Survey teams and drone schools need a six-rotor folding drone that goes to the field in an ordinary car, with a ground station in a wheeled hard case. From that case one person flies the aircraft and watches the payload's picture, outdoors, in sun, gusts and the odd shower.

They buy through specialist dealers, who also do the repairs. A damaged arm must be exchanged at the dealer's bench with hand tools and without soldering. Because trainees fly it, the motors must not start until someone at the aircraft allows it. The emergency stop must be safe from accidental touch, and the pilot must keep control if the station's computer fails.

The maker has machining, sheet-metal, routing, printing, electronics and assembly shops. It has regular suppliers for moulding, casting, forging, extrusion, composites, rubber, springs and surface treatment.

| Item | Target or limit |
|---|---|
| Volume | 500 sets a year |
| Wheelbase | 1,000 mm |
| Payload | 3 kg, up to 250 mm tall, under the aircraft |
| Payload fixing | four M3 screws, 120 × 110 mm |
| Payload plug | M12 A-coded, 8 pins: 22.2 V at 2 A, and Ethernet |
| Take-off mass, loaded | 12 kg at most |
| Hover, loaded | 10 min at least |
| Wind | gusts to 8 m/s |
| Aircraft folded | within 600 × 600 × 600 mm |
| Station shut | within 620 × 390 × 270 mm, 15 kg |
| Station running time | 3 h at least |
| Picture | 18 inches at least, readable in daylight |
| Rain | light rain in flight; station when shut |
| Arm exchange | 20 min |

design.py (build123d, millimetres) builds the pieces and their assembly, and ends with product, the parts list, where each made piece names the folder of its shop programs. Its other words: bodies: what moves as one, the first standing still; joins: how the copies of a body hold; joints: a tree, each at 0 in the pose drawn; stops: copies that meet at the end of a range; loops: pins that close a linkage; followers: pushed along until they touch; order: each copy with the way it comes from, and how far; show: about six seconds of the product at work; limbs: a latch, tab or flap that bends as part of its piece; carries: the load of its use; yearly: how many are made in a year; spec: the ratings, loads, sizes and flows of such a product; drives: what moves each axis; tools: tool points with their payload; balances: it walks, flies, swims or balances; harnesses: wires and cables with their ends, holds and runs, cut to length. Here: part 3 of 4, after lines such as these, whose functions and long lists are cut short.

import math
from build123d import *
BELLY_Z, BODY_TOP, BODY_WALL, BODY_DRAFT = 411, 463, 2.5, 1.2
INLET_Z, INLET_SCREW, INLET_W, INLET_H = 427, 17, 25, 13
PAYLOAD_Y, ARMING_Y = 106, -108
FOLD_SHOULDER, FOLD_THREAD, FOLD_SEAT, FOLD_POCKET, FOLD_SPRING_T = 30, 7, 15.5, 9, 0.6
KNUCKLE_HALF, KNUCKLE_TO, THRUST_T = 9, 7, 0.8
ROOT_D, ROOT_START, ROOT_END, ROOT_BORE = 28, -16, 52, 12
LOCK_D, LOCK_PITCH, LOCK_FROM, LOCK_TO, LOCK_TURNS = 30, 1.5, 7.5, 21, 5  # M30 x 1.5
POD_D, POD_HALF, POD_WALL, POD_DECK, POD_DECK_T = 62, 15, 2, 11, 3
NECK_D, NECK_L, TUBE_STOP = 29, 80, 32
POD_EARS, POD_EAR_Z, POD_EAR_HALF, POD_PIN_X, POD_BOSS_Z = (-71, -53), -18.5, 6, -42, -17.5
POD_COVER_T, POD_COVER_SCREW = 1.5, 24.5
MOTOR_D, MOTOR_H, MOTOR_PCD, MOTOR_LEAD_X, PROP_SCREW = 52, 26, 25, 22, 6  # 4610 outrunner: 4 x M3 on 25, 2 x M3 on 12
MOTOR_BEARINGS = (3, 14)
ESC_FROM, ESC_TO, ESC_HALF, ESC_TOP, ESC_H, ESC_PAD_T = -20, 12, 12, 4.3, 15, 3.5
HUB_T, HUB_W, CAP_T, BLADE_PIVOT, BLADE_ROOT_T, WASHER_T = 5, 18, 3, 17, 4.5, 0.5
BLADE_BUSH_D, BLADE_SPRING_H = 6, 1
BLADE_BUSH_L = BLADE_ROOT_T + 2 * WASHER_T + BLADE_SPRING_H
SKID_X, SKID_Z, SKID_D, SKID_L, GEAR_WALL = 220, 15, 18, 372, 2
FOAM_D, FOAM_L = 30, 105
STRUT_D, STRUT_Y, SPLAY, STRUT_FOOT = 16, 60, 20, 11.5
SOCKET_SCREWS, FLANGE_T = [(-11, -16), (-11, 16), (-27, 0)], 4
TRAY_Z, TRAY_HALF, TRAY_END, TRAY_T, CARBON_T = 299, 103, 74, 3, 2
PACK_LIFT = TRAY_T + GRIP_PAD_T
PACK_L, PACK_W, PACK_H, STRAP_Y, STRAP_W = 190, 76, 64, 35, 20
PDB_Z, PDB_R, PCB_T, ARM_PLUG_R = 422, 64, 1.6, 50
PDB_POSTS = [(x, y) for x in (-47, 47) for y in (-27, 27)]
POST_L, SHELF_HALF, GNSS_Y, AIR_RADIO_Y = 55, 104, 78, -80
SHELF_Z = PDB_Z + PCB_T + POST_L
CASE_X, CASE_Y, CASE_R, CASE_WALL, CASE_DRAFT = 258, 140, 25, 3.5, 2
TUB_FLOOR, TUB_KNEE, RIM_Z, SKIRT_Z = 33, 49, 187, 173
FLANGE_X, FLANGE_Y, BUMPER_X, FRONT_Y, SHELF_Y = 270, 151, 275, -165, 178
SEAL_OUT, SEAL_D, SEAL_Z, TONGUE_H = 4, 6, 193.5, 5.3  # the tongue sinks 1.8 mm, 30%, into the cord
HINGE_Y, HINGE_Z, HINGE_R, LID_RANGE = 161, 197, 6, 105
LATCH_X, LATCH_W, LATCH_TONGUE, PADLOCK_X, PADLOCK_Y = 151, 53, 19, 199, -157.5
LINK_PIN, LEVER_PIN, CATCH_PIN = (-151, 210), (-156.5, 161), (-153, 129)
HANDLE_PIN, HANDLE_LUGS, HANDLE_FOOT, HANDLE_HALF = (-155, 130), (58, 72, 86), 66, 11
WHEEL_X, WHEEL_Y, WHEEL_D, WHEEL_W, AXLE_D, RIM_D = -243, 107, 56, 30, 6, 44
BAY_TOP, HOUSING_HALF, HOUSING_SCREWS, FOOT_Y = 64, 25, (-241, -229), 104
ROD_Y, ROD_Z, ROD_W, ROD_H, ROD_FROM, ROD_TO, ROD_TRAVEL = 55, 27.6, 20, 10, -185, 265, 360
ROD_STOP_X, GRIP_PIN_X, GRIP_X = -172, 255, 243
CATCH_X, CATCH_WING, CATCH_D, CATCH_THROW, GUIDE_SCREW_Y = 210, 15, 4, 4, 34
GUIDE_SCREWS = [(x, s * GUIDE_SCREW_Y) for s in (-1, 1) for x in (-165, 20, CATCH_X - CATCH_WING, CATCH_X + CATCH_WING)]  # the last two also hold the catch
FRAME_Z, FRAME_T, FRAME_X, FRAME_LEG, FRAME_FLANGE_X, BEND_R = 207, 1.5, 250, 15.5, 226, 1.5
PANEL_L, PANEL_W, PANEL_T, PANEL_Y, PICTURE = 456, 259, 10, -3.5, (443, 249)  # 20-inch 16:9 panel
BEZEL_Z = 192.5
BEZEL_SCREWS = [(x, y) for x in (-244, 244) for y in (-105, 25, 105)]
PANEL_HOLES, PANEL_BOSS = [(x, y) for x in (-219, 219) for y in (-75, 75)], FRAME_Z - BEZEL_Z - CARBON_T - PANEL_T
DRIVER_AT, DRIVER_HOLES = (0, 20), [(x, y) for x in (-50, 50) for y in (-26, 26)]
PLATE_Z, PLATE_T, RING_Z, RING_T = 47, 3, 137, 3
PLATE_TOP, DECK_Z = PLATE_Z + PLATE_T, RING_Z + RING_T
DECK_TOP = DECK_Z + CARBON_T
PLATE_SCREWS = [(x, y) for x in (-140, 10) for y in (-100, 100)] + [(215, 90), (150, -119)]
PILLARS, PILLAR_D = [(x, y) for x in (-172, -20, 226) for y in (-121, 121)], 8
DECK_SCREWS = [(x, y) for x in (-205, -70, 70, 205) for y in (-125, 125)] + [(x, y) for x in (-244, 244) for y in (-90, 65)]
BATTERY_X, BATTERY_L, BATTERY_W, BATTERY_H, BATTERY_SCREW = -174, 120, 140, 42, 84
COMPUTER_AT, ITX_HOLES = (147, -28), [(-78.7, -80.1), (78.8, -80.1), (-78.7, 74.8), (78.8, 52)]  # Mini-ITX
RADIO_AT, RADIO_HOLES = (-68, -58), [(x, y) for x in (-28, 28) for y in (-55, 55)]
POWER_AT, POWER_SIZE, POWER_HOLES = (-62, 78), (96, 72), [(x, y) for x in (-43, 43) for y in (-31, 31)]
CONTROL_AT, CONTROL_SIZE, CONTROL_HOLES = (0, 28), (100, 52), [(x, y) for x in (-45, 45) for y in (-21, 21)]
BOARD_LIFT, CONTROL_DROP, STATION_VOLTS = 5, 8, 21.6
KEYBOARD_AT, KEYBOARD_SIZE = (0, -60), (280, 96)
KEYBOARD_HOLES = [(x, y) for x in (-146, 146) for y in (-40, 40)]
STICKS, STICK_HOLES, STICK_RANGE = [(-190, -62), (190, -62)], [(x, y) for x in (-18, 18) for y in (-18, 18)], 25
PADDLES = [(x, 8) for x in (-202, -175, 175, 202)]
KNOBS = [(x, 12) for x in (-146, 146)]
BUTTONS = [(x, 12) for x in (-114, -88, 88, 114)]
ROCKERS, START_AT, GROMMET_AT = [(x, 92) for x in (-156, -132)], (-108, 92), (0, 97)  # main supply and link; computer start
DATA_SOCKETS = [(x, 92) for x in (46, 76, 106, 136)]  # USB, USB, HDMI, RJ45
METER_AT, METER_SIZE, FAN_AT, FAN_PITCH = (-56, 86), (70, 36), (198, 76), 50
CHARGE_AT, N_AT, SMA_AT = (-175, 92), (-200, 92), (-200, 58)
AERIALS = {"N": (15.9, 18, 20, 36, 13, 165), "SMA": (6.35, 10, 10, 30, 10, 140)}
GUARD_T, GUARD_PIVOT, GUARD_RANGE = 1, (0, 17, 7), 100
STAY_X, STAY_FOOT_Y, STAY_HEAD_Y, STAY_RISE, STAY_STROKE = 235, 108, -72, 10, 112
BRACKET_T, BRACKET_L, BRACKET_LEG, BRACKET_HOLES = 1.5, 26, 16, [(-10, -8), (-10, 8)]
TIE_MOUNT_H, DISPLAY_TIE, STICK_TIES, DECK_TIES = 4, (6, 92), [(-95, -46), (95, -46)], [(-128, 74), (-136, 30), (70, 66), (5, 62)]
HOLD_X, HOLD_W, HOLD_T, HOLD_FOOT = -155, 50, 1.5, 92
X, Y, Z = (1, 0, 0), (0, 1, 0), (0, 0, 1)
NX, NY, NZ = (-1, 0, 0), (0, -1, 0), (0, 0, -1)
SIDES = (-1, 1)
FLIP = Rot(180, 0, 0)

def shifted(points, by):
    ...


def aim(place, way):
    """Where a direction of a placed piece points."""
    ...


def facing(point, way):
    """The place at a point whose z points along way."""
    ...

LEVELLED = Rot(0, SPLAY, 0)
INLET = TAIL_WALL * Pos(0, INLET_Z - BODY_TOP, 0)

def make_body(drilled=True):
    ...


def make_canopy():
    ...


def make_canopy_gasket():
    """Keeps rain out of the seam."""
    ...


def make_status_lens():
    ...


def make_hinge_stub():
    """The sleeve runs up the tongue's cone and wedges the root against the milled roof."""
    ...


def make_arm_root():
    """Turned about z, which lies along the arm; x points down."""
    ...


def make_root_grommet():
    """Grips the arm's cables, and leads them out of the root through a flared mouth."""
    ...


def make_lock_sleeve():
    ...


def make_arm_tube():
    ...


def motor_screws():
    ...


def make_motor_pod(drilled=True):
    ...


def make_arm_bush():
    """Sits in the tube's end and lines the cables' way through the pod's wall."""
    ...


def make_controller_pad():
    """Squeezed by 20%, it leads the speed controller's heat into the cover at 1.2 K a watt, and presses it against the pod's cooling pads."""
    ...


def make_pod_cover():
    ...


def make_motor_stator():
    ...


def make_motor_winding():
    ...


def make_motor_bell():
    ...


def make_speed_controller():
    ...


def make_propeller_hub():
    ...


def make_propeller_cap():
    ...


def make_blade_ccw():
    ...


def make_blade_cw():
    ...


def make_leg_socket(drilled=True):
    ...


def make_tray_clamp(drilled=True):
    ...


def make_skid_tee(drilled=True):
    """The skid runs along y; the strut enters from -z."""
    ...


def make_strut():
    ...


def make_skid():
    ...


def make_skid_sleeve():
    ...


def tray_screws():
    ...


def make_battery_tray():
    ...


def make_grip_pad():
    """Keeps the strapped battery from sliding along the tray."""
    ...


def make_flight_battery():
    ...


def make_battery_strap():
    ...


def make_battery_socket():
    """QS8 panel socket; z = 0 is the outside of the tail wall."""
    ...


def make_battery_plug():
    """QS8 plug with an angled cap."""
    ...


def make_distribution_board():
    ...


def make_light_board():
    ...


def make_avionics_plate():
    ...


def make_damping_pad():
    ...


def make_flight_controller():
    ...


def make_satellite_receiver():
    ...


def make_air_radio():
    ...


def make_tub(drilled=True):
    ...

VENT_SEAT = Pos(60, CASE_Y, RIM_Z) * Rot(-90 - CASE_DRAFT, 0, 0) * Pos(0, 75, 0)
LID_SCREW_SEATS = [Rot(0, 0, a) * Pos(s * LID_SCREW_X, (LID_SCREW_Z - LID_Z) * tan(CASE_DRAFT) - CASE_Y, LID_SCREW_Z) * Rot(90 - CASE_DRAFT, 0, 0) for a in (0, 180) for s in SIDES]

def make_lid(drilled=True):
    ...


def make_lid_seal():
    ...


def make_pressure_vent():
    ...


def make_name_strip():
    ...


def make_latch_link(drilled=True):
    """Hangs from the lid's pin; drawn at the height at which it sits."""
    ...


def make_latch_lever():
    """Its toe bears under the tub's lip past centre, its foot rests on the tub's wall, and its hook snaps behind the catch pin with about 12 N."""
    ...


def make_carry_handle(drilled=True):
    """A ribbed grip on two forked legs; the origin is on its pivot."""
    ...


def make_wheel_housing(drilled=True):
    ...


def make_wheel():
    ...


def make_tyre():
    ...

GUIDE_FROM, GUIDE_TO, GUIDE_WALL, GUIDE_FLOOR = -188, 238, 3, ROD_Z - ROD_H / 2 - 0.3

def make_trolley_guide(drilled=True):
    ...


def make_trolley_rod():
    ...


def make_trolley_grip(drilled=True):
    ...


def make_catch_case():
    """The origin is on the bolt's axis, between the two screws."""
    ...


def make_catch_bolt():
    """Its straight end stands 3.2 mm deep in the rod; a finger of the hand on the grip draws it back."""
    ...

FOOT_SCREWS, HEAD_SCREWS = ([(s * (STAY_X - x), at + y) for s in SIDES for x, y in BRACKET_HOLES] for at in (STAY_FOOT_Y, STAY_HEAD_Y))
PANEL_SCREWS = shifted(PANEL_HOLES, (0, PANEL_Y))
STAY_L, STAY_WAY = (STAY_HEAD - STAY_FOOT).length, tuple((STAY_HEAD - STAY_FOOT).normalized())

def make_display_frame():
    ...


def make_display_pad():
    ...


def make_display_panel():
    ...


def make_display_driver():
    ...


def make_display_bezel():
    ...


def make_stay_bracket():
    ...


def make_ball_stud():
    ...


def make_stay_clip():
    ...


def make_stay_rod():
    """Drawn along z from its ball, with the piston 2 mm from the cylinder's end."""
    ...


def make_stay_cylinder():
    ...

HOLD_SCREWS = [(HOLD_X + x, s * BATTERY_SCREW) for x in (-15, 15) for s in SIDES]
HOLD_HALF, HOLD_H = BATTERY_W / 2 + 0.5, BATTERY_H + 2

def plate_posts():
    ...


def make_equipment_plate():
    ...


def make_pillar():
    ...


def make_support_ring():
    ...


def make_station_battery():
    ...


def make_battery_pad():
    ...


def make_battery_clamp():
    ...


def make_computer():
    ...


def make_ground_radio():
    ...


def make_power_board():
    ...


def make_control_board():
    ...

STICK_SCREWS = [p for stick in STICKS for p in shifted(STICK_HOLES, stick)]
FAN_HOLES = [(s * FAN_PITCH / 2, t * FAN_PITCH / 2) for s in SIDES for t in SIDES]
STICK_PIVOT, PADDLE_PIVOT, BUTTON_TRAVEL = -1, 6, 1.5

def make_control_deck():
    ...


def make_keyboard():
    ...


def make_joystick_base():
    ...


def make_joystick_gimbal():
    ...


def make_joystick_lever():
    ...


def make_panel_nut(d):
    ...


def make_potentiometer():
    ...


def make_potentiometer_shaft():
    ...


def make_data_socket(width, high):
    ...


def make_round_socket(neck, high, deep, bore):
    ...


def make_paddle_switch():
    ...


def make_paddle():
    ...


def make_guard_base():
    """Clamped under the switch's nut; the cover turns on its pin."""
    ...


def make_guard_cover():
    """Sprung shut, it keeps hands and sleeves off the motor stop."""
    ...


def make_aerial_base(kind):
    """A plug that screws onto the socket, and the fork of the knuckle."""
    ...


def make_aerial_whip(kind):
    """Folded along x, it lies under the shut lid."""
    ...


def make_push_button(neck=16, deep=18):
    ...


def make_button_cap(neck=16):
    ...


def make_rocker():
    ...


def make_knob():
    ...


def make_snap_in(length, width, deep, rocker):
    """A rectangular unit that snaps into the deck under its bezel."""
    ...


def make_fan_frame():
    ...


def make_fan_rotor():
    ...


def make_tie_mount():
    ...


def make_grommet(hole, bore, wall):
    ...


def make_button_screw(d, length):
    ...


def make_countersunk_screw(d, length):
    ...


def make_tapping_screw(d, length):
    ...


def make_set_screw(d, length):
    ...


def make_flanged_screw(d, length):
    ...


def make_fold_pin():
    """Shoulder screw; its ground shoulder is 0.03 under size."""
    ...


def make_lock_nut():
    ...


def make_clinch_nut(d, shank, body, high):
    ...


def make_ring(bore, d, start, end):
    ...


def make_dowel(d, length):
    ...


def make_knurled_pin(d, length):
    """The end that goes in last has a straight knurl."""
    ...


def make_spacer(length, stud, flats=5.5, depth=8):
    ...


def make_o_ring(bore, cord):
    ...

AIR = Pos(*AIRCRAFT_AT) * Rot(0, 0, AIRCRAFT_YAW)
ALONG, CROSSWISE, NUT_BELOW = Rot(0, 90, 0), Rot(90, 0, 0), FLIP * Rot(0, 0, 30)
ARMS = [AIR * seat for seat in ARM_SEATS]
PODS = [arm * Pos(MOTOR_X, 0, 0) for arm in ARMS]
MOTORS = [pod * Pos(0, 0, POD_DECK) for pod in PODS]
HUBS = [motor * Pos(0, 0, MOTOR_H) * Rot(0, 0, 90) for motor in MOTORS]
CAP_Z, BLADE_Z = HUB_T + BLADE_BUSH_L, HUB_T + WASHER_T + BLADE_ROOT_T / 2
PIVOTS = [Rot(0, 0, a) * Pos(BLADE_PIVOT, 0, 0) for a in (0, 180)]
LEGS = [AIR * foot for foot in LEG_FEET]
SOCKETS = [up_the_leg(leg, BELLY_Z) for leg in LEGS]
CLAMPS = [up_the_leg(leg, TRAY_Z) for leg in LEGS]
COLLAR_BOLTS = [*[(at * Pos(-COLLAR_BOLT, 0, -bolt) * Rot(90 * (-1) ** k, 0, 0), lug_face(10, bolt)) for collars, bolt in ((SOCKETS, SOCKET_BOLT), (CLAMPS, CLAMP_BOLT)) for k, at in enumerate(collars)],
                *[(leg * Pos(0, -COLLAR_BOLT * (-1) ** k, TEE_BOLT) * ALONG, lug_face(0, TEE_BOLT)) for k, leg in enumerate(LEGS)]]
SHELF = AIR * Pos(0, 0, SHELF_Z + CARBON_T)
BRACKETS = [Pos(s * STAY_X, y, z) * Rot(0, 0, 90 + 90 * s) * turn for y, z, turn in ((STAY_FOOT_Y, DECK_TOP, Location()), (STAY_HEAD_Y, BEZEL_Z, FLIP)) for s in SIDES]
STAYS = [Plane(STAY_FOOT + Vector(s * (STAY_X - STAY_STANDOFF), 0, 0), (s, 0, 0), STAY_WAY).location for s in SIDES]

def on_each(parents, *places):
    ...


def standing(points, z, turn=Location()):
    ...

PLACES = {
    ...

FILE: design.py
    "Arm bush": on_each(PODS, Pos(-TUBE_STOP, 0, 0) * ALONG),
    "Motor pod": PODS,
    "Pod key": on_each(PODS, Pos(POD_PIN_X, 0, POD_BOSS_Z + 0.4) * FLIP),
    "Pod clamp screw": on_each(PODS, *[Pos(x, -POD_EAR_HALF, POD_EAR_Z) * CROSSWISE for x in POD_EARS]),
    "Speed controller": PODS, "Controller pad": on_each(PODS, Pos((ESC_FROM + ESC_TO) / 2, 0, POD_COVER_T - POD_HALF)),
    "Pod cover": on_each(PODS, Pos(0, 0, -POD_HALF)),
    "Pod cover screw": on_each(PODS, *standing([(0, s * POD_COVER_SCREW) for s in SIDES], -POD_HALF, FLIP)),
    "Motor stator": MOTORS, "Motor winding": MOTORS,
    "Motor bearing": on_each(MOTORS, *[Pos(0, 0, z) for z in MOTOR_BEARINGS]),
    "Motor bell": on_each(MOTORS, Rot(0, 0, 90)),
    "Motor screw": on_each(PODS, *standing(motor_screws(), POD_DECK - POD_DECK_T, FLIP)),
    "Propeller hub": HUBS,
    "Hub screw": on_each(HUBS, *standing([(0, s * PROP_SCREW) for s in SIDES], HUB_T)),
    "Blade CCW": on_each(HUBS[::2], *on_each(PIVOTS, Pos(0, 0, BLADE_Z))),
    "Blade CW": on_each(HUBS[1::2], *on_each(PIVOTS, Pos(0, 0, BLADE_Z))),
    "Blade washer": on_each(HUBS, *[pivot * Pos(0, 0, z) for z in (HUB_T, CAP_Z - BLADE_SPRING_H - WASHER_T) for pivot in PIVOTS]),
    "Blade bush": on_each(HUBS, *on_each(PIVOTS, Pos(0, 0, HUB_T))), "Blade spring": on_each(HUBS, *on_each(PIVOTS, Pos(0, 0, CAP_Z - BLADE_SPRING_H))),
    "Propeller cap": on_each(HUBS, Pos(0, 0, CAP_Z)),
    "Blade screw": on_each(HUBS, *on_each(PIVOTS, Pos(0, 0, CAP_Z + CAP_T))),
    "Leg socket": SOCKETS,
    "Socket screw": on_each(on_each(SOCKETS, LEVELLED), *standing(SOCKET_SCREWS, -FLANGE_T, FLIP)),
    "Strut": on_each(LEGS, Pos(0, 0, STRUT_FOOT)),
    "Tray clamp": CLAMPS,
    "Skid tee": [leg * Rot(0, 0, 180 * k) * FLIP for k, leg in enumerate(LEGS)],
    "Collar bolt": [at * Pos(0, 0, half + WASHER_T) for at, half in COLLAR_BOLTS],
    "Collar washer": [at * side * Pos(0, 0, half) for at, half in COLLAR_BOLTS for side in (Location(), FLIP)],
    "Collar nut": [at * Pos(0, 0, -half - WASHER_T) * FLIP * Rot(0, 0, 30 * (k < 8)) for k, (at, half) in enumerate(COLLAR_BOLTS)],
    "Skid": [AIR * facing((s * SKID_X, -SKID_L / 2, SKID_Z), Y) for s in (1, -1)],
    "Skid sleeve": [AIR * facing((s * SKID_X, t * (SKID_L / 2 - FOAM_L), SKID_Z), (0, t, 0)) for s in (1, -1) for t in SIDES],
    "Battery tray": [AIR * Pos(0, 0, TRAY_Z)],
    "Tray screw": on_each([AIR], *standing(tray_screws(), TRAY_Z + TRAY_T)),
    "Tray nut": on_each([AIR], *standing(tray_screws(), TRAY_Z - FLANGE_T, FLIP)),
    "Grip pad": [AIR * Pos(0, 0, TRAY_Z + TRAY_T)], "Flight battery": [AIR * Pos(0, 0, TRAY_Z + PACK_LIFT)],
    "Battery strap": [AIR * Pos(0, s * STRAP_Y, TRAY_Z + PACK_LIFT) for s in SIDES],
    "Battery socket": [AIR * INLET], "Battery plug": [AIR * INLET],
    "Inlet screw": [AIR * INLET * Pos(s * INLET_SCREW, 0, 0) for s in SIDES],
    "Payload socket": [AIR * Pos(0, PAYLOAD_Y, BELLY_Z) * FLIP], "Payload nut": [AIR * Pos(0, PAYLOAD_Y, BELLY_Z + BODY_WALL)],
    **dict.fromkeys(("Arming button", "Arming cap"), [AIR * Pos(0, ARMING_Y, BELLY_Z) * FLIP]), "Arming nut": [AIR * Pos(0, ARMING_Y, BELLY_Z + BODY_WALL)],
    "Body insert": on_each([AIR], *standing(PDB_POSTS, PDB_Z)),
    "Distribution board": [AIR * Pos(0, 0, PDB_Z)],
    "Avionics post": on_each([AIR], *standing(PDB_POSTS, PDB_Z + PCB_T)),
    "Avionics plate": [AIR * Pos(0, 0, SHELF_Z)],
    "Avionics screw": on_each([SHELF], *standing(PDB_POSTS, 0)),
    "Damping pad": [SHELF], "Flight controller": [SHELF * Pos(0, 0, 3)],
    "Satellite receiver": [SHELF * Pos(0, GNSS_Y, 0)], "Air radio": [SHELF * Pos(0, AIR_RADIO_Y, 0)],

    "Tub": [Location()], "Lid": [Location()], "Lid seal": [Pos(0, 0, SEAL_Z)],
    "Hinge pin": [facing((s * (LATCH_X - 30), HINGE_Y, HINGE_Z), (s, 0, 0)) for s in SIDES],
    "Latch link": [Pos(s * LATCH_X, 0, 0) for s in SIDES], "Latch lever": [Pos(s * LATCH_X, 0, 0) for s in SIDES],
    "Link pin": [facing((s * (LATCH_X - 30), *LINK_PIN), (s, 0, 0)) for s in SIDES],
    "Lever pin": [facing((s * (LATCH_X - 25), *LEVER_PIN), (s, 0, 0)) for s in SIDES],
    "Catch pin": [facing((s * (LATCH_X - 30), *CATCH_PIN), (s, 0, 0)) for s in SIDES],
    "Carry handle": [Pos(0, *HANDLE_PIN)],
    "Handle pin": [facing((s * (HANDLE_LUGS[2] + 2), *HANDLE_PIN), (-s, 0, 0)) for s in SIDES],
    "Name strip": [Pos(0, 0.5 - FLANGE_Y, (RIM_Z + SKIRT_Z) / 2) * CROSSWISE],
    "Pressure vent": [VENT_SEAT], "Vent nut": [VENT_SEAT * Pos(0, 0, -CASE_WALL) * FLIP],
    "Wheel housing": [Pos(0, s * WHEEL_Y, 0) for s in SIDES],
    "Housing screw": standing([(x, s * WHEEL_Y) for s in SIDES for x in HOUSING_SCREWS], BAY_TOP - CASE_WALL, FLIP),
    **dict.fromkeys(("Wheel", "Tyre"), [facing((WHEEL_X, s * WHEEL_Y, WHEEL_D / 2), Y) for s in SIDES]),
    "Axle": [facing((WHEEL_X, s * (WHEEL_Y - 22.5), WHEEL_D / 2), (0, s, 0)) for s in SIDES],
    "Trolley guide": [Location()], "Guide screw": standing(GUIDE_SCREWS[:-2], TUB_FLOOR - GUIDE_WALL, FLIP) + standing(GUIDE_SCREWS[-2:], TUB_FLOOR - GUIDE_WALL - 1, FLIP),
    "Trolley rod": [Pos(0, s * ROD_Y, ROD_Z) for s in SIDES], "Trolley grip": [Pos(GRIP_X, 0, ROD_Z)],
    "Grip pin": standing([(GRIP_PIN_X, s * ROD_Y) for s in SIDES], ROD_Z + 8, FLIP),
    "Stop pin": standing([(ROD_STOP_X, -ROD_Y)], ROD_Z + ROD_H / 2, FLIP),
    **dict.fromkeys(("Catch case", "Catch bolt"), [Pos(CATCH_X, GUIDE_SCREW_Y, ROD_Z)]),
    "Display frame": [Location()],
    "Frame nut": on_each(LID_SCREW_SEATS, Pos(0, 0, -CASE_WALL - FRAME_T) * FLIP), "Sealing washer": LID_SCREW_SEATS, "Lid screw": on_each(LID_SCREW_SEATS, Pos(0, 0, 0.8)),
    "Bezel standoff": standing(BEZEL_SCREWS, FRAME_Z + FRAME_T, FLIP), "Stay standoff": standing(HEAD_SCREWS, FRAME_Z + FRAME_T, FLIP),
    "Driver standoff": standing(shifted(DRIVER_HOLES, DRIVER_AT), FRAME_Z),
    "Display driver": standing([DRIVER_AT], FRAME_Z + 8),
    "Driver screw": standing(shifted(DRIVER_HOLES, DRIVER_AT), FRAME_Z + 8 + PCB_T),
    "Display pad": standing([(0, s * 101) for s in SIDES], FRAME_Z - 3),
    "Display panel": standing([(0, PANEL_Y)], BEZEL_Z + CARBON_T), "Panel screw": standing(PANEL_SCREWS, FRAME_Z + FRAME_T),
    "Display bezel": [Pos(0, 0, BEZEL_Z)], "Bezel screw": standing(BEZEL_SCREWS, BEZEL_Z, FLIP),
    "Stay bracket": BRACKETS, "Ball stud": on_each(BRACKETS, facing((0, 0, STAY_RISE), X)),
    "Foot screw": standing(FOOT_SCREWS, DECK_TOP + BRACKET_T), "Head screw": standing(HEAD_SCREWS, BEZEL_Z - BRACKET_T, FLIP),
    "Stay rod": STAYS, "Stay cylinder": STAYS, "Stay clip": on_each(STAYS, *[facing((2, 0, z), X) for z in (0, STAY_L)]),
    "Bracket nut": on_each(BRACKETS, facing((-BRACKET_T, 0, STAY_RISE), NX)),
    "Equipment plate": [Pos(0, 0, PLATE_Z)], "Plate screw": standing(PLATE_SCREWS, PLATE_TOP),
    "Board standoff": standing(plate_posts(), PLATE_Z), "Board screw": standing(plate_posts(), PLATE_TOP + BOARD_LIFT + PCB_T),
    "Computer spacer": standing(shifted(ITX_HOLES, COMPUTER_AT), PLATE_TOP), "Computer screw": standing(shifted(ITX_HOLES, COMPUTER_AT), PLATE_TOP + BOARD_LIFT + PCB_T),
    "Computer": standing([COMPUTER_AT], PLATE_TOP + BOARD_LIFT), "Power board": standing([POWER_AT], PLATE_TOP + BOARD_LIFT),
    "Ground radio": standing([RADIO_AT], PLATE_TOP), "Radio screw": standing(shifted(RADIO_HOLES, RADIO_AT), PLATE_TOP + 2),
    "Battery pad": [Pos(BATTERY_X, 0, PLATE_TOP)], "Station battery": [Pos(BATTERY_X, 0, PLATE_TOP + HOLD_H - BATTERY_H)],
    "Battery clamp": [Pos(HOLD_X, 0, PLATE_TOP)], "Battery clamp screw": standing(HOLD_SCREWS, PLATE_TOP + HOLD_T),
    "Pillar": standing(PILLARS, PLATE_TOP), "Pillar screw": standing(PILLARS, PLATE_Z, FLIP),
    "Support ring": [Pos(0, 0, RING_Z)], "Ring screw": standing(PILLARS, DECK_Z - 0.04),
    "Control deck": [Pos(0, 0, DECK_Z)], "Deck screw": standing(DECK_SCREWS, DECK_TOP),
    "Keyboard": standing([KEYBOARD_AT], DECK_TOP), "Joystick base": standing(STICKS, DECK_TOP),
    **dict.fromkeys(("Joystick gimbal", "Joystick lever"), standing(STICKS, DECK_TOP + STICK_PIVOT)),
    **dict.fromkeys(("Fan frame", "Fan rotor"), standing([FAN_AT], DECK_Z)),
    "Unit screw": standing(shifted(KEYBOARD_HOLES, KEYBOARD_AT) + STICK_SCREWS, DECK_TOP), "Fan screw": standing(shifted(FAN_HOLES, FAN_AT), DECK_TOP),
    "Paddle switch": standing(PADDLES, DECK_TOP), "Push button": standing(BUTTONS + [START_AT], DECK_TOP),
    **dict.fromkeys(("Potentiometer", "Potentiometer shaft", "Knob"), standing(KNOBS, DECK_TOP)),
    "Paddle": standing(PADDLES, DECK_TOP + PADDLE_PIVOT), "Button cap": standing(BUTTONS + [START_AT], DECK_TOP),
    **dict.fromkeys(("Rocker switch", "Rocker"), standing(ROCKERS, DECK_TOP)), "Power meter": standing([METER_AT], DECK_TOP),
    "USB socket": standing(DATA_SOCKETS[:2], DECK_TOP), "HDMI socket": standing(DATA_SOCKETS[2:3], DECK_TOP), "Network socket": standing(DATA_SOCKETS[3:], DECK_TOP),
    "Charge socket": standing([CHARGE_AT], DECK_TOP), "N socket": standing([N_AT], DECK_TOP), "SMA socket": standing([SMA_AT], DECK_TOP),
    "Paddle nut": standing(PADDLES[:-1], DECK_TOP) + standing(PADDLES[-1:], DECK_TOP + GUARD_T), "Knob nut": standing(KNOBS, DECK_TOP),
    "Button nut": standing(BUTTONS + [START_AT], DECK_Z, NUT_BELOW), "Data socket nut": standing(DATA_SOCKETS, DECK_Z, NUT_BELOW),
    "Charge nut": standing([CHARGE_AT], DECK_Z, NUT_BELOW), "N nut": standing([N_AT], DECK_Z, NUT_BELOW), "SMA nut": standing([SMA_AT], DECK_Z, NUT_BELOW),
    **dict.fromkeys(("Guard base", "Guard cover"), standing(PADDLES[-1:], DECK_TOP)),
    **{f"{kind} aerial {part}": standing([at], DECK_TOP) for kind, at in zip(AERIALS, (N_AT, SMA_AT)) for part in ("base", "whip")},
    "Deck grommet": standing([GROMMET_AT], DECK_TOP),
    "Tie mount": standing([DISPLAY_TIE], FRAME_Z + FRAME_T, Rot(0, 0, 90)) + standing(STICK_TIES, DECK_TOP - 16, FLIP) + standing(DECK_TIES, DECK_Z, FLIP),
    "Control spacer": standing(shifted(CONTROL_HOLES, CONTROL_AT), DECK_Z, FLIP),
    "Spacer screw": standing(shifted(CONTROL_HOLES, CONTROL_AT), DECK_TOP) + standing(shifted(CONTROL_HOLES, CONTROL_AT), DECK_Z - CONTROL_DROP - PCB_T, FLIP),
    "Control board": standing([CONTROL_AT], DECK_Z - CONTROL_DROP, FLIP),
}


def copies(name, piece):
    return [place * piece for place in PLACES[name]]


if __name__ == "__main__":
    assembly = Compound(children=[
        *copies("Body", make_body()),  # Body
        *copies("Canopy", make_canopy()),  # Canopy
        *copies("Canopy gasket", make_canopy_gasket()),  # Canopy gasket
        *copies("Canopy washer", make_ring(3.2, 7, 0, WASHER_T)),  # Canopy washer
        *copies("Canopy screw", make_button_screw(3, 25)),  # Canopy screw
        *copies("Status lens", make_status_lens()),  # Status lens
        *copies("Light board", make_light_board()),  # Light board
        *copies("Hinge stub", make_hinge_stub()),  # Hinge stub
        *copies("Stub screw", make_flanged_screw(3, 10)),  # Stub screw
        *copies("Fold pin", make_fold_pin()),  # Fold pin
        *copies("Fold washer", make_ring(4.3, 9, 0, THRUST_T)),  # Fold washer
        *copies("Fold spring", make_ring(3.2, 7, 0, FOLD_SPRING_T)),  # Fold spring
        *copies("Fold nut", make_lock_nut()),  # Fold nut
        *copies("Arm root", make_arm_root()),  # Arm root
        *copies("Root grommet", make_root_grommet()),  # Root grommet
        *copies("Lock sleeve", make_lock_sleeve()),  # Lock sleeve
        *copies("Sleeve brake", make_o_ring(ROOT_D - 0.5, 1.5)),  # Sleeve brake
        *copies("Arm tube", make_arm_tube()),  # Arm tube
        *copies("Root pin", make_dowel(3, 6)),  # Root pin
        *copies("Arm bush", make_arm_bush()),  # Arm bush
        *copies("Motor pod", make_motor_pod()),  # Motor pod
        *copies("Pod key", make_set_screw(3, 6)),  # Pod key
        *copies("Pod clamp screw", make_button_screw(3, 12)),  # Pod clamp screw
        *copies("Speed controller", make_speed_controller()),  # Speed controller
        *copies("Controller pad", make_controller_pad()),  # Controller pad
        *copies("Pod cover", make_pod_cover()),  # Pod cover
        *copies("Pod cover screw", make_button_screw(3, 6)),  # Pod cover screw
        *copies("Motor stator", make_motor_stator()),  # Motor stator
        *copies("Motor winding", make_motor_winding()),  # Motor winding
        *copies("Motor bearing", make_ring(5, 11, 0, 5)),  # Motor bearing
        *copies("Motor bell", make_motor_bell()),  # Motor bell
        *copies("Motor screw", make_button_screw(3, 8)),  # Motor screw
        *copies("Propeller hub", make_propeller_hub()),  # Propeller hub
        *copies("Hub screw", make_button_screw(3, 10)),  # Hub screw

        *copies("Blade CCW", make_blade_ccw()),  # Blade CCW
        *copies("Blade CW", make_blade_cw()),  # Blade CW
        *copies("Blade bush", make_ring(3.1, BLADE_BUSH_D, 0, BLADE_BUSH_L)),  # Blade bush
        *copies("Blade washer", make_ring(6.2, 14, 0, WASHER_T)),  # Blade washer
        *copies("Blade spring", make_ring(6.4, 12, 0, BLADE_SPRING_H)),  # Blade spring
        *copies("Propeller cap", make_propeller_cap()),  # Propeller cap
        *copies("Blade screw", make_button_screw(3, 14)),  # Blade screw
        *copies("Leg socket", make_leg_socket()),  # Leg socket
        *copies("Socket screw", make_tapping_screw(3.5, 13)),  # Socket screw
        *copies("Strut", make_strut()),  # Strut
        *copies("Tray clamp", make_tray_clamp()),  # Tray clamp
        *copies("Skid tee", make_skid_tee()),  # Skid tee
        *copies("Collar bolt", make_button_screw(3, 18)),  # Collar bolt
        *copies("Collar washer", make_ring(3.2, 7, 0, WASHER_T)),  # Collar washer
        *copies("Collar nut", make_lock_nut()),  # Collar nut
        *copies("Skid", make_skid()),  # Skid
        *copies("Skid sleeve", make_skid_sleeve()),  # Skid sleeve
        *copies("Battery tray", make_battery_tray()),  # Battery tray
        *copies("Tray screw", make_button_screw(3, 12)),  # Tray screw
        *copies("Tray nut", make_lock_nut()),  # Tray nut
        *copies("Grip pad", make_grip_pad()),  # Grip pad
        *copies("Flight battery", make_flight_battery()),  # Flight battery
        *copies("Battery strap", make_battery_strap()),  # Battery strap
        *copies("Battery socket", make_battery_socket()),  # Battery socket
        *copies("Battery plug", make_battery_plug()),  # Battery plug
        *copies("Inlet screw", make_button_screw(3, 6)),  # Inlet screw
        *copies("Payload socket", make_round_socket(12, 10, 12, 8.2)),  # Payload socket
        *copies("Payload nut", make_panel_nut(12)),  # Payload nut
        *copies("Arming button", make_push_button(12, 12)),  # Arming button
        *copies("Arming cap", make_button_cap(12)),  # Arming cap
        *copies("Arming nut", make_panel_nut(12)),  # Arming nut
        *copies("Body insert", make_ring(3, 4, -6, 0)),  # Body insert
        *copies("Distribution board", make_distribution_board()),  # Distribution board
        *copies("Avionics post", make_spacer(POST_L, 6)),  # Avionics post
        *copies("Avionics plate", make_avionics_plate()),  # Avionics plate
        *copies("Avionics screw", make_button_screw(3, 8)),  # Avionics screw
        *copies("Damping pad", make_damping_pad()),  # Damping pad
        *copies("Flight controller", make_flight_controller()),  # Flight controller
        *copies("Satellite receiver", make_satellite_receiver()),  # Satellite receiver
        *copies("Air radio", make_air_radio()),  # Air radio
        *copies("Tub", make_tub()),  # Tub
        *copies("Lid", make_lid()),  # Lid
        *copies("Lid seal", make_lid_seal()),  # Lid seal
        *copies("Hinge pin", make_knurled_pin(4, 60)),  # Hinge pin
        *copies("Latch link", make_latch_link()),  # Latch link
        *copies("Latch lever", make_latch_lever()),  # Latch lever
        *copies("Link pin", make_knurled_pin(4, 60)),  # Link pin
        *copies("Lever pin", make_knurled_pin(3, 50)),  # Lever pin
        *copies("Catch pin", make_knurled_pin(4, 60)),  # Catch pin
        *copies("Carry handle", make_carry_handle()),  # Carry handle
        *copies("Handle pin", make_knurled_pin(4, 32)),  # Handle pin
        *copies("Name strip", make_name_strip()),  # Name strip
        *copies("Pressure vent", make_pressure_vent()),  # Pressure vent
        *copies("Wheel housing", make_wheel_housing()),  # Wheel housing
        *copies("Housing screw", make_tapping_screw(3.9, 13)),  # Housing screw
        *copies("Wheel", make_wheel()),  # Wheel
        *copies("Tyre", make_tyre()),  # Tyre
        *copies("Axle", make_knurled_pin(6, 45)),  # Axle
        *copies("Trolley guide", make_trolley_guide()),  # Trolley guide
        *copies("Guide screw", make_tapping_screw(3.9, 13)),  # Guide screw
        *copies("Trolley rod", make_trolley_rod()),  # Trolley rod
        *copies("Trolley grip", make_trolley_grip()),  # Trolley grip
        *copies("Grip pin", make_knurled_pin(5, 16)),  # Grip pin
        *copies("Stop pin", make_knurled_pin(5, 14)),  # Stop pin
        *copies("Catch case", make_catch_case()),  # Catch case
        *copies("Catch bolt", make_catch_bolt()),  # Catch bolt
        *copies("Display frame", make_display_frame()),  # Display frame
        *copies("Frame nut", make_clinch_nut(4, 5.4, 7.9, 2)),  # Frame nut
        *copies("Sealing washer", make_ring(4, 8, 0, 1)),  # Sealing washer
        *copies("Lid screw", make_button_screw(4, 8)),  # Lid screw
        *copies("Bezel standoff", make_ring(3, 4.2, 0, 14)),  # Bezel standoff
        *copies("Driver standoff", make_ring(3, 4.2, 0, 8)),  # Driver standoff
        *copies("Display driver", make_display_driver()),  # Display driver
        *copies("Driver screw", make_button_screw(3, 6)),  # Driver screw
        *copies("Display pad", make_display_pad()),  # Display pad
        *copies("Display panel", make_display_panel()),  # Display panel
        *copies("Panel screw", make_button_screw(3, 6)),  # Panel screw
        *copies("Display bezel", make_display_bezel()),  # Display bezel
        *copies("Bezel screw", make_button_screw(3, 6)),  # Bezel screw
        *copies("Stay bracket", make_stay_bracket()),  # Stay bracket
        *copies("Bracket nut", make_clinch_nut(4, 5.4, 7.9, 2)),  # Bracket nut
        *copies("Ball stud", make_ball_stud()),  # Ball stud
        *copies("Foot screw", make_button_screw(3, 8)),  # Foot screw
        *copies("Head screw", make_button_screw(3, 8)),  # Head screw
        *copies("Stay standoff", make_ring(3, 4.2, 0, 14)),  # Stay standoff
        *copies("Stay rod", make_stay_rod()),  # Stay rod
        *copies("Stay cylinder", make_stay_cylinder()),  # Stay cylinder
        *copies("Stay clip", make_stay_clip()),  # Stay clip
        *copies("Equipment plate", make_equipment_plate()),  # Equipment plate
        *copies("Plate screw", make_tapping_screw(3.9, 13)),  # Plate screw
        *copies("Board standoff", make_ring(3, 4.2, 0, 8)),  # Board standoff
        *copies("Board screw", make_button_screw(3, 6)),  # Board screw
        *copies("Computer spacer", make_spacer(BOARD_LIFT, 4, 6, 4.2)),  # Computer spacer
        *copies("Computer", make_computer()),  # Computer
        *copies("Computer screw", make_flanged_screw(3, 5)),  # Computer screw
        *copies("Power board", make_power_board()),  # Power board
        *copies("Ground radio", make_ground_radio()),  # Ground radio
        *copies("Radio screw", make_button_screw(3, 5)),  # Radio screw
        *copies("Battery pad", make_battery_pad()),  # Battery pad
        *copies("Station battery", make_station_battery()),  # Station battery
        *copies("Battery clamp", make_battery_clamp()),  # Battery clamp
        *copies("Battery clamp screw", make_button_screw(3, 5)),  # Battery clamp screw
        *copies("Pillar", make_pillar()),  # Pillar
        *copies("Pillar screw", make_button_screw(3, 8)),  # Pillar screw
        *copies("Support ring", make_support_ring()),  # Support ring
        *copies("Ring screw", make_countersunk_screw(3, 10)),  # Ring screw
        *copies("Control deck", make_control_deck()),  # Control deck
        *copies("Deck screw", make_button_screw(3, 6)),  # Deck screw
        *copies("Keyboard", make_keyboard()),  # Keyboard
        *copies("Joystick base", make_joystick_base()),  # Joystick base
        *copies("Joystick gimbal", make_joystick_gimbal()),  # Joystick gimbal
        *copies("Joystick lever", make_joystick_lever()),  # Joystick lever
        *copies("Fan frame", make_fan_frame()),  # Fan frame
        *copies("Fan screw", make_tapping_screw(4.8, 13)),  # Fan screw
        *copies("Fan rotor", make_fan_rotor()),  # Fan rotor
        *copies("Unit screw", make_button_screw(3, 6)),  # Unit screw
        *copies("Vent nut", make_panel_nut(12)),  # Vent nut
        *copies("Paddle switch", make_paddle_switch()),  # Paddle switch
        *copies("Paddle nut", make_panel_nut(6)),  # Paddle nut
        *copies("Push button", make_push_button()),  # Push button
        *copies("Button nut", make_panel_nut(16)),  # Button nut
        *copies("Potentiometer", make_potentiometer()),  # Potentiometer
        *copies("Potentiometer shaft", make_potentiometer_shaft()),  # Potentiometer shaft
        *copies("Knob nut", make_panel_nut(7)),  # Knob nut
        *copies("Knob", make_knob()),  # Knob
        *copies("Rocker switch", make_snap_in(13, 19, 16, True)),  # Rocker switch
        *copies("Power meter", make_snap_in(*METER_SIZE, 18, False)),  # Power meter
        *copies("Paddle", make_paddle()),  # Paddle
        *copies("Button cap", make_button_cap()),  # Button cap
        *copies("Rocker", make_rocker()),  # Rocker
        *copies("USB socket", make_data_socket(12.5, 5.1)),  # USB socket
        *copies("HDMI socket", make_data_socket(14, 4.6)),  # HDMI socket
        *copies("Network socket", make_data_socket(11.9, 10)),  # Network socket
        *copies("Data socket nut", make_panel_nut(22)),  # Data socket nut
        *copies("Charge socket", make_round_socket(8, 3, 14, 5.6)),  # Charge socket
        *copies("Charge nut", make_panel_nut(8)),  # Charge nut
        *copies("N socket", make_round_socket(15.9, 18, 14, 8.2)),  # N socket
        *copies("N nut", make_panel_nut(15.9)),  # N nut
        *copies("SMA socket", make_round_socket(6.35, 10, 10, 4.6)),  # SMA socket
        *copies("SMA nut", make_panel_nut(6.35)),  # SMA nut
        *copies("N aerial base", make_aerial_base("N")),  # N aerial base
        *copies("N aerial whip", make_aerial_whip("N")),  # N aerial whip
        *copies("SMA aerial base", make_aerial_base("SMA")),  # SMA aerial base
        *copies("SMA aerial whip", make_aerial_whip("SMA")),  # SMA aerial whip
        *copies("Guard base", make_guard_base()),  # Guard base
        *copies("Guard cover", make_guard_cover()),  # Guard cover
        *copies("Deck grommet", make_grommet(28, 25, CARBON_T)),  # Deck grommet
        *copies("Control spacer", make_spacer(CONTROL_DROP, 0)),  # Control spacer
        *copies("Spacer screw", make_button_screw(3, 5)),  # Spacer screw
        *copies("Control board", make_control_board()),  # Control board
        *copies("Tie mount", make_tie_mount()),  # Tie mount
    ])


# ---------------------------------------------------------------- what each piece is
NYLON, ALLOY, SHEET, STEEL_SHEET = "PA6-GF30", "aluminium 6061-T6", "aluminium 5052-H32", "galvanised steel DX51D"
LAMINATE = "phenolic laminate"
BLACK, CASE, CARBON, YELLOW, BOARD = "#202022 plastic", "#343537 plastic", "#29292b plastic", "#f0a010 plastic", "green plastic"
ANODISED, BLACK_STEEL = "black anodised", "blackened steel"
MOTOR = "brushless outrunner motor 4610, 335 rpm/V, 22.2 V 700 W peak"
JOYSTICK = "two-axis Hall joystick 5 V, spring centred"
TOGGLE, BUTTON, ROCKER = "changeover paddle toggle switch 30 V 3 A", "momentary push button 16 mm, 30 V 1 A", "snap-in rocker switch 30 V 10 A"
ARMING = "sealed momentary push button 12 mm, 30 V 0.1 A, with leads"
POTENTIOMETER, FAN = "panel potentiometer 10k, knurled 6 mm shaft", "fan 60 x 15, 12 V 2 W"
STAY = "damped gas spring 4/12 with friction stop, 35 N out, 44 N in, stroke 114, ball sockets DIN 71805"
CATCH, GUARD = "spring slide bolt 4 mm, stainless", "spring-loaded flip guard for a 6 mm toggle switch"
N_AERIAL, SMA_AERIAL = (f"2.4 GHz dipole aerial with detent hinge, {kind} plug" for kind in AERIALS)


def made(folder, material, finish, **more):
    return {"folder": folder, "material": material, "finish": finish, **more}


def bought(name, grams, finish, **more):
    return {"bought": name, "grams": grams, "finish": finish, **more}


def thread(d, start, end, male=False, pitch=0.5):
    return {"male": male, "d": d, "pitch": pitch, "from": start, "to": end}


def tapped(points, start, end):
    return [thread(3, (*p, start), (*p, end)) for p in points]


pieces = {
    "Body": made("body", NYLON, BLACK),
    "Canopy": made("canopy", "PC-ABS", "white plastic"),
    "Canopy gasket": made("canopy_gasket", "rubber EPDM", "black rubber"),
    "Canopy washer": {"bought": "NYLON M3"},
    "Canopy screw": {"bought": "ISO7380 M3x25", "finish": "stainless steel"},
    "Status lens": made("status_lens", "acrylic", "#3cc832 plastic"),
    "Light board": made("light_board", "FR4", BOARD),
    "Hinge stub": made("hinge_stub", "aluminium 6063-T6", ANODISED),
    "Stub screw": bought("flanged button screw ISO 7380-2, M3 x 10", 0.8, BLACK_STEEL, threads=[thread(3, (0, 0, 0), (0, 0, -10), True)]),
    "Fold pin": bought("shoulder screw 4 x 30, M3, class 12.9", 4.2, "zinc steel", threads=[thread(3, (0, 0, -FOLD_SHOULDER), (0, 0, -FOLD_SHOULDER - FOLD_THREAD), True)]),
    "Fold washer": {"bought": "NYLON M4"},
    "Fold spring": bought("conical spring washer DIN 6796 M3", 0.1, BLACK_STEEL, material="spring steel"),
    "Fold nut": {"bought": "ISO10511 M3"},
    "Root grommet": bought("rubber sleeve grommet 12 x 8", 1, "black rubber", material="rubber EPDM"),
    "Arm root": made("arm_root", ALLOY, ANODISED, threads=[thread(LOCK_D, (0, 0, LOCK_FROM), (0, 0, LOCK_TO), True, LOCK_PITCH)]),
    "Lock sleeve": made("lock_sleeve", ALLOY, ANODISED, threads=[thread(LOCK_D, (0, 0, LOCK_FROM), (0, 0, LOCK_TO), False, LOCK_PITCH)]),
    "Sleeve brake": {"bought": "ORING 27.5x1.5"},
    "Arm tube": made("arm_tube", LAMINATE, CARBON),
    "Root pin": {"bought": "ISO2338 3x6"},
    "Arm bush": made("arm_bush", "TPU", "black rubber"),
    "Motor pod": made("motor_pod", "aluminium A380", "#242426 paint"),
    "Pod key": {"bought": "ISO4026 M3x6"},
    "Pod clamp screw": {"bought": "ISO7380 M3x12", "finish": BLACK_STEEL},
    "Speed controller": bought("potted brushless speed controller 6S 40 A, with leads", 24, BLACK),
    "Controller pad": bought("thermal gap pad 3 W/mK, 32 x 24 x 3.5", 8, "grey rubber", material="silicone"),
    "Pod cover": made("pod_cover", SHEET, ANODISED),
    "Pod cover screw": {"bought": "ISO7380 M3x6", "finish": BLACK_STEEL},
    "Motor stator": bought(MOTOR, 70, ANODISED, threads=tapped(motor_screws(), 0, 6)),
    "Motor winding": bought(MOTOR, 36, "copper"),
    "Motor bearing": bought(MOTOR, 2, "steel"),
    "Motor bell": bought(MOTOR, 58, ANODISED, threads=tapped([(0, s * PROP_SCREW) for s in SIDES], MOTOR_H, MOTOR_H - 6)),
    "Motor screw": {"bought": "ISO7380 M3x8", "finish": BLACK_STEEL},
    "Propeller hub": made("propeller_hub", ALLOY, ANODISED),
    "Hub screw": {"bought": "ISO7380 M3x10", "finish": BLACK_STEEL},
    "Blade CCW": made("blade_ccw", NYLON, CARBON),
    "Blade CW": made("blade_cw", NYLON, CARBON),
    "Blade bush": bought("steel spacer 3.1 x 6 x 6.5", 1, "stainless steel", material="stainless steel 303"),
    "Blade washer": bought("nylon shim washer 6.2 x 14 x 0.5", 0.1, "white plastic", material="PA6"),
    "Blade spring": bought("stainless wave spring 6.4 x 12, free height 2, 30 N/mm", 0.2, "stainless steel", material="spring steel"),
    "Propeller cap": made("propeller_cap", ALLOY, ANODISED),
    "Blade screw": {"bought": "ISO7380 M3x14", "finish": BLACK_STEEL},
    "Leg socket": made("leg_socket", NYLON, BLACK),
    "Socket screw": {"bought": "TAPPING 3.5x13"},
    "Strut": made("strut", LAMINATE, CARBON),
    "Tray clamp": made("tray_clamp", NYLON, BLACK),
    "Skid tee": made("skid_tee", NYLON, BLACK),
    "Collar bolt": {"bought": "ISO7380 M3x18", "finish": "stainless steel"},
    "Collar washer": {"bought": "ISO7089 M3"},
    "Collar nut": {"bought": "ISO10511 M3"},
    "Skid": made("skid", LAMINATE, CARBON),
    "Skid sleeve": made("skid_sleeve", "foam", "black rubber"),
    "Battery tray": made("battery_tray", LAMINATE, CARBON),
    "Tray screw": {"bought": "ISO7380 M3x12", "finish": BLACK_STEEL},
    "Tray nut": {"bought": "ISO10511 M3"},
    "Grip pad": made("grip_pad", "rubber EPDM", "black rubber"),
    "Flight battery": bought("lithium polymer battery 6S 22.2 V 16 Ah 15C, with protection and thermistor", 1990, BLACK),
    "Battery strap": bought("hook-and-loop strap 20 x 350", 9, "black fabric", material="fabric"),
    "Battery socket": bought("QS8 anti-spark panel socket 120 A, 250 A peak", 16, YELLOW, threads=tapped([(s * INLET_SCREW, 0) for s in SIDES], -BODY_WALL, -BODY_WALL - 4)),
    "Battery plug": bought("QS8 anti-spark angled plug 120 A, 250 A peak", 16, YELLOW),
    "Inlet screw": {"bought": "ISO7380 M3x6", "finish": BLACK_STEEL},
    "Payload socket": bought("M12 8-pin panel socket 30 V 2 A, sealed, with leads", 12, "chrome", threads=[thread(12, (0, 0, 0), (0, 0, -8), True, 1)]),
    "Payload nut": bought("panel nut M12 x 1", 1, "zinc steel", material="brass C360", threads=[thread(12, (0, 0, 0), (0, 0, 2.5), False, 1)]),
    "Arming button": bought(ARMING, 4, BLACK, threads=[thread(12, (0, 0, 0), (0, 0, -8), True, 1)]),
    "Arming cap": bought(ARMING, 0.5, BLACK),
    "Arming nut": bought("panel nut M12 x 1", 1, "zinc steel", material="brass C360", threads=[thread(12, (0, 0, 0), (0, 0, 2.5), False, 1)]),
    "Body insert": {"bought": "INSERT M3x6"},
    "Distribution board": made("distribution_board", "FR4", BOARD),
    "Avionics post": bought("hexagon spacer M3 x 55, male-female", 3.5, "aluminium", material=ALLOY, threads=[thread(3, (0, 0, 0), (0, 0, -6), True), thread(3, (0, 0, POST_L), (0, 0, POST_L - 8))]),
    "Avionics plate": made("avionics_plate", LAMINATE, CARBON),
    "Avionics screw": {"bought": "ISO7380 M3x8", "finish": BLACK_STEEL},
    "Damping pad": made("damping_pad", "foam", "black rubber"),
    "Flight controller": bought("flight controller 5 V 2.5 W with gyros, accelerometers and barometer", 45, "dark grey plastic"),
    "Satellite receiver": bought("GNSS receiver with compass 5 V 0.5 W", 33, BLACK),
    "Air radio": bought("airborne data link 2.4 GHz 5 V 4 W", 40, "aluminium"),
    "Tub": made("tub", "PP", CASE),
    "Lid": made("lid", "PP", CASE),
    "Lid seal": bought("EPDM sponge cord 6 mm, spliced into a ring", 22, "black rubber", material="foam"),
    "Hinge pin": bought("knurled pin 4 x 60, stainless", 6.0, "stainless steel", material="stainless steel 303"),
    "Latch link": made("latch_link", NYLON, CASE),
    "Latch lever": made("latch_lever", NYLON, CASE),
    "Link pin": bought("knurled pin 4 x 60, stainless", 6.0, "stainless steel", material="stainless steel 303"),
    "Lever pin": bought("knurled pin 3 x 50, stainless", 2.8, "stainless steel", material="stainless steel 303"),
    "Catch pin": bought("knurled pin 4 x 60, stainless", 6.0, "stainless steel", material="stainless steel 303"),
    "Carry handle": made("carry_handle", NYLON, CASE),
    "Handle pin": bought("knurled pin 4 x 32, stainless", 3.2, "stainless steel", material="stainless steel 303"),
    "Name strip": made("name_strip", "PET", "#e4e2dc plastic"),
    "Pressure vent": bought("membrane pressure vent M12 x 1 with its O-ring", 3, BLACK, threads=[thread(12, (0, 0, 0), (0, 0, -6.5), True, 1)]),
    "Wheel housing": made("wheel_housing", NYLON, CASE),
    "Housing screw": {"bought": "TAPPING 3.9x13"},
    "Wheel": made("wheel", "PA6", CASE),
    "Tyre": made("tyre", "TPU", "dark grey rubber"),
    "Axle": bought("knurled pin 6 x 45, stainless", 10.0, "stainless steel", material="stainless steel 303"),
    "Trolley guide": made("trolley_guide", NYLON, CASE),
    "Guide screw": {"bought": "TAPPING 3.9x13"},
    "Trolley rod": made("trolley_rod", "aluminium 6063-T6", "aluminium"),
    "Trolley grip": made("trolley_grip", "PP", CASE),
    "Grip pin": bought("knurled pin 5 x 16, stainless", 2.5, "stainless steel", material="stainless steel 303"),
    "Stop pin": bought("knurled pin 5 x 14, stainless", 2.2, "stainless steel", material="stainless steel 303"),
    "Catch case": bought(CATCH, 12, "stainless steel"),
    "Catch bolt": bought(CATCH, 8, "stainless steel"),
    "Display frame": made("display_frame", SHEET, "aluminium"),
    "Frame nut": {"bought": "CLINCH M4"},
    "Sealing washer": bought("EPDM sealing washer 4 x 8 x 1", 0.1, "black rubber", material="rubber EPDM"),
    "Lid screw": {"bought": "ISO7380 M4x8", "finish": BLACK_STEEL},
    "Bezel standoff": {"bought": "STANDOFF M3x14"},
    "Driver standoff": {"bought": "STANDOFF M3x8"},
    "Display driver": bought("HDMI display driver with backlight supply 12 V", 70, BOARD),
    "Driver screw": {"bought": "ISO7380 M3x6", "finish": BLACK_STEEL},
    "Display pad": made("display_pad", "foam", "black rubber"),
    "Display panel": bought("LCD panel 20 inch 1920 x 1080, 1000 nit, with light sensor, 12 V 26 W", 1750, "#0c1018 plastic", threads=tapped(PANEL_HOLES, PANEL_T + PANEL_BOSS, PANEL_T + PANEL_BOSS - 6)),
    "Panel screw": {"bought": "ISO7380 M3x6", "finish": BLACK_STEEL},
    "Display bezel": made("display_bezel", LAMINATE, CARBON),
    "Bezel screw": {"bought": "ISO7380 M3x6", "finish": BLACK_STEEL},
    "Stay bracket": made("stay_bracket", STEEL_SHEET, "zinc steel"),
    "Bracket nut": {"bought": "CLINCH M4"},
    "Ball stud": bought("ball stud 8 mm, M4", 3.5, "zinc steel", threads=[thread(4, (0, 0, 0), (0, 0, -4.5), True, 0.7)]),
    "Foot screw": {"bought": "ISO7380 M3x8", "finish": BLACK_STEEL},
    "Head screw": {"bought": "ISO7380 M3x8", "finish": BLACK_STEEL},
    "Stay standoff": {"bought": "STANDOFF M3x14"},
    "Stay rod": bought(STAY, 18, "chrome"),
    "Stay cylinder": bought(STAY, 40, "black paint"),
    "Stay clip": bought(STAY, 0.1, BLACK_STEEL, material="spring steel", flexible=True),
    "Equipment plate": made("equipment_plate", SHEET, "aluminium"),
    "Plate screw": {"bought": "TAPPING 3.9x13"},
    "Board standoff": {"bought": "STANDOFF M3x8"},
    "Board screw": {"bought": "ISO7380 M3x6", "finish": BLACK_STEEL},
    "Computer spacer": bought("hexagon spacer M3 x 5, 6 across flats, male-female", 1.3, "brass", material="brass C360",
                              threads=[thread(3, (0, 0, 0), (0, 0, -4), True), thread(3, (0, 0, BOARD_LIFT), (0, 0, BOARD_LIFT - 4.2))]),
    "Computer": bought("Mini-ITX computer with cooler, 8 GB, 256 GB, 12 to 28 V 35 W", 900, BOARD),
    "Computer screw": bought("flanged button screw ISO 7380-2, M3 x 5", 0.6, BLACK_STEEL, threads=[thread(3, (0, 0, 0), (0, 0, -5), True)]),
    "Power board": made("power_board", "FR4", BOARD),
    "Ground radio": bought("ground data and video link 2.4 GHz 12 V 10 W", 220, "aluminium"),
    "Radio screw": {"bought": "ISO7380 M3x5", "finish": BLACK_STEEL},
    "Battery pad": made("battery_pad", "foam", "black rubber"),
    "Station battery": bought("lithium-ion battery 6S4P 21.6 V 14 Ah with protection board and thermistor", 1350, "blue plastic"),
    "Battery clamp": made("battery_clamp", STEEL_SHEET, "zinc steel"),
    "Battery clamp screw": {"bought": "ISO7380 M3x5", "finish": BLACK_STEEL},
    "Pillar": made("pillar", ALLOY, "aluminium"),
    "Pillar screw": {"bought": "ISO7380 M3x8", "finish": BLACK_STEEL},
    "Support ring": made("support_ring", SHEET, "aluminium"),
    "Ring screw": {"bought": "ISO10642 M3x10"},
    "Control deck": made("control_deck", LAMINATE, CARBON),
    "Deck screw": {"bought": "ISO7380 M3x6", "finish": BLACK_STEEL},
    "Keyboard": bought("industrial panel keyboard with trackball mouse, USB", 520, "dark grey plastic", threads=tapped(KEYBOARD_HOLES, -CARBON_T, -CARBON_T - 4)),
    "Joystick base": bought(JOYSTICK, 55, BLACK, threads=tapped(STICK_HOLES, -CARBON_T, -CARBON_T - 7)),
    "Joystick gimbal": bought(JOYSTICK, 5, BLACK),
    "Joystick lever": bought(JOYSTICK, 18, BLACK),
    "Fan frame": bought(FAN, 28, BLACK, material="PBT-GF30"),
    "Fan screw": {"bought": "TAPPING 4.8x13"},
    "Fan rotor": bought(FAN, 14, BLACK),
    "Unit screw": {"bought": "ISO7380 M3x6", "finish": BLACK_STEEL},
    "Vent nut": bought("panel nut M12 x 1", 1, "zinc steel", material="brass C360", threads=[thread(12, (0, 0, 0), (0, 0, 2.5), False, 1)]),
    "Paddle switch": bought(TOGGLE, 5, "chrome", threads=[thread(6, (0, 0, -2), (0, 0, 7), True, 0.75)]),
    "Paddle nut": bought("panel nut M6 x 0.75", 1, "zinc steel", material="brass C360", threads=[thread(6, (0, 0, 0), (0, 0, 2.5), False, 0.75)]),
    "Push button": bought(BUTTON, 8, "chrome", threads=[thread(16, (0, 0, 0), (0, 0, -8), True, 1)]),
    "Button nut": bought("panel nut M16 x 1", 2, "zinc steel", material="brass C360", threads=[thread(16, (0, 0, 0), (0, 0, 2.5), False, 1)]),
    "Potentiometer": bought(POTENTIOMETER, 6, "zinc steel", threads=[thread(7, (0, 0, -2), (0, 0, 5), True, 0.75)]),
    "Potentiometer shaft": bought(POTENTIOMETER, 2, "zinc steel"),
    "Knob nut": bought("panel nut M7 x 0.75", 1, "zinc steel", material="brass C360", threads=[thread(7, (0, 0, 0), (0, 0, 2.5), False, 0.75)]),
    "Knob": bought("push-on knob for a knurled shaft", 4, BLACK),
    "Rocker switch": bought(ROCKER, 4, BLACK),
    "Power meter": bought("snap-in power meter with shunt, 30 V 10 A", 50, BLACK),
    "Paddle": bought(TOGGLE, 1, "chrome"),
    "Button cap": bought(BUTTON, 1, "red plastic"),
    "Rocker": bought(ROCKER, 1, "red plastic"),
    "USB socket": bought("USB-A panel socket with lead", 18, BLACK, threads=[thread(22, (0, 0, 0), (0, 0, -8), True, 1)]),
    "HDMI socket": bought("HDMI panel socket with lead", 18, BLACK, threads=[thread(22, (0, 0, 0), (0, 0, -8), True, 1)]),
    "Network socket": bought("RJ45 panel socket with lead", 18, BLACK, threads=[thread(22, (0, 0, 0), (0, 0, -8), True, 1)]),
    "Data socket nut": bought("panel nut M22 x 1", 3, "zinc steel", material="brass C360", threads=[thread(22, (0, 0, 0), (0, 0, 2.5), False, 1)]),
    "Charge socket": bought("DC panel socket 5.5 x 2.1, 30 V 5 A", 5, "chrome", threads=[thread(8, (0, 0, 0), (0, 0, -8), True, 1)]),
    "Charge nut": bought("panel nut M8 x 1", 1, "zinc steel", material="brass C360", threads=[thread(8, (0, 0, 0), (0, 0, 2.5), False, 1)]),
    "N socket": bought("N bulkhead socket with lead", 30, "chrome", threads=[thread(15.9, (0, 0, z), (0, 0, z - 8), True, 1.058) for z in (0, 18)]),
    "N nut": bought("panel nut 5/8-24", 2, "zinc steel", material="brass C360", threads=[thread(15.9, (0, 0, 0), (0, 0, 2.5), False, 1.058)]),
    "SMA socket": bought("SMA bulkhead socket with lead", 4, "brass", threads=[thread(6.35, (0, 0, z), (0, 0, z - 8), True, 0.706) for z in (0, 10)]),
    "SMA nut": bought("panel nut 1/4-36", 1, "zinc steel", material="brass C360", threads=[thread(6.35, (0, 0, 0), (0, 0, 2.5), False, 0.706)]),
    "N aerial base": bought(N_AERIAL, 32, "chrome", threads=[thread(15.9, (0, 0, 12), (0, 0, 18), False, 1.058)]),
    "N aerial whip": bought(N_AERIAL, 18, BLACK),
    "SMA aerial base": bought(SMA_AERIAL, 6, BLACK, threads=[thread(6.35, (0, 0, 4), (0, 0, 10), False, 0.706)]),
    "SMA aerial whip": bought(SMA_AERIAL, 10, BLACK),
    "Guard base": bought(GUARD, 4, "zinc steel"),
    "Guard cover": bought(GUARD, 5, "red plastic"),
    "Deck grommet": bought("rubber grommet 28 x 25", 1, "black rubber", material="rubber EPDM"),
    "Control spacer": bought("hexagon spacer M3 x 8, female", 1.2, "brass", material="brass C360", threads=tapped([(0, 0)], 0, CONTROL_DROP)),
    "Spacer screw": {"bought": "ISO7380 M3x5", "finish": BLACK_STEEL},
    "Control board": made("control_board", "FR4", BOARD),
    "Tie mount": bought("adhesive cable tie mount 12 x 12", 0.4, "white plastic", material="PA6"),
}


# ---------------------------------------------------------------- how it is joined, moves and goes together
def every(*names):
    return [f"{name}-{k + 1}" for name in names for k in range(len(PLACES[name]))]


def part_of(k, count, *names):
    """The k-th of count equal shares of these pieces' copies."""
    return [copy for name in names for copy in every(name)[k * len(PLACES[name]) // count:(k + 1) * len(PLACES[name]) // count]]


def place_of(copy):
    name, _, number = copy.rpartition("-")
    return PLACES[name][int(number) - 1]


def put(names, way=Z, travel=40, **more):
    return {"put": [names] if isinstance(names, str) else names, "from": way, "travel": travel, **more}


def fit(names, travel=30, way=Z):
    """Steps that bring copies in along their own axes; those that come the same way share a step."""
    steps = {}
    for copy in names:
        along = aim(place_of(copy), way)
        steps.setdefault(tuple(round(v, 3) for v in along), put([], along, travel))["put"].append(copy)
    return list(steps.values())


def units(way, *names):
    """A step for each bought unit that consists of these pieces."""
    return [put(list(unit), way, 60) for unit in zip(*map(every, names))]


def group(name, first, *steps):
    return {"group": name, "steps": [{"put": [first]}, *steps]}


def hinge(name, on, moves, at, axis, span=None, **more):
    return {"name": name, "type": "hinge", "on": on, "moves": moves, "at": at, "axis": axis, **({"range": span} if span else {}), **more}


def bracket_steps(n, way):
    return group(f"bracket {n}", f"Stay bracket-{n}", *fit([f"Bracket nut-{n}"]), *fit([f"Ball stud-{n}"])), put(f"@bracket {n}", way, 60)


def blades(k):
    return part_of(k // 2, 3, "Blade CW" if k % 2 else "Blade CCW")


ARM_NUMBERS = list(enumerate(range(1, len(ARMS) + 1)))
CASE_SIDES = list(enumerate(("left", "right"), 1))
STAY_PARTS = ("Stay rod", "Stay cylinder", "Stay clip")
UNLOCKED, LEVER_FREE, LINK_FREE = 360 * LOCK_TURNS, 70, 45
LEVER_RANGE, LINK_RANGE, HANDLE_RANGE, BLADE_RANGE = 84, 123, 128, [-123, 139]
UNLATCHED = {f"{side} {joint}": angle for _, side in CASE_SIDES for joint, angle in (("lever", LEVER_FREE), ("latch", LINK_FREE))}
OPENED = UNLATCHED | {"lid": LID_RANGE}
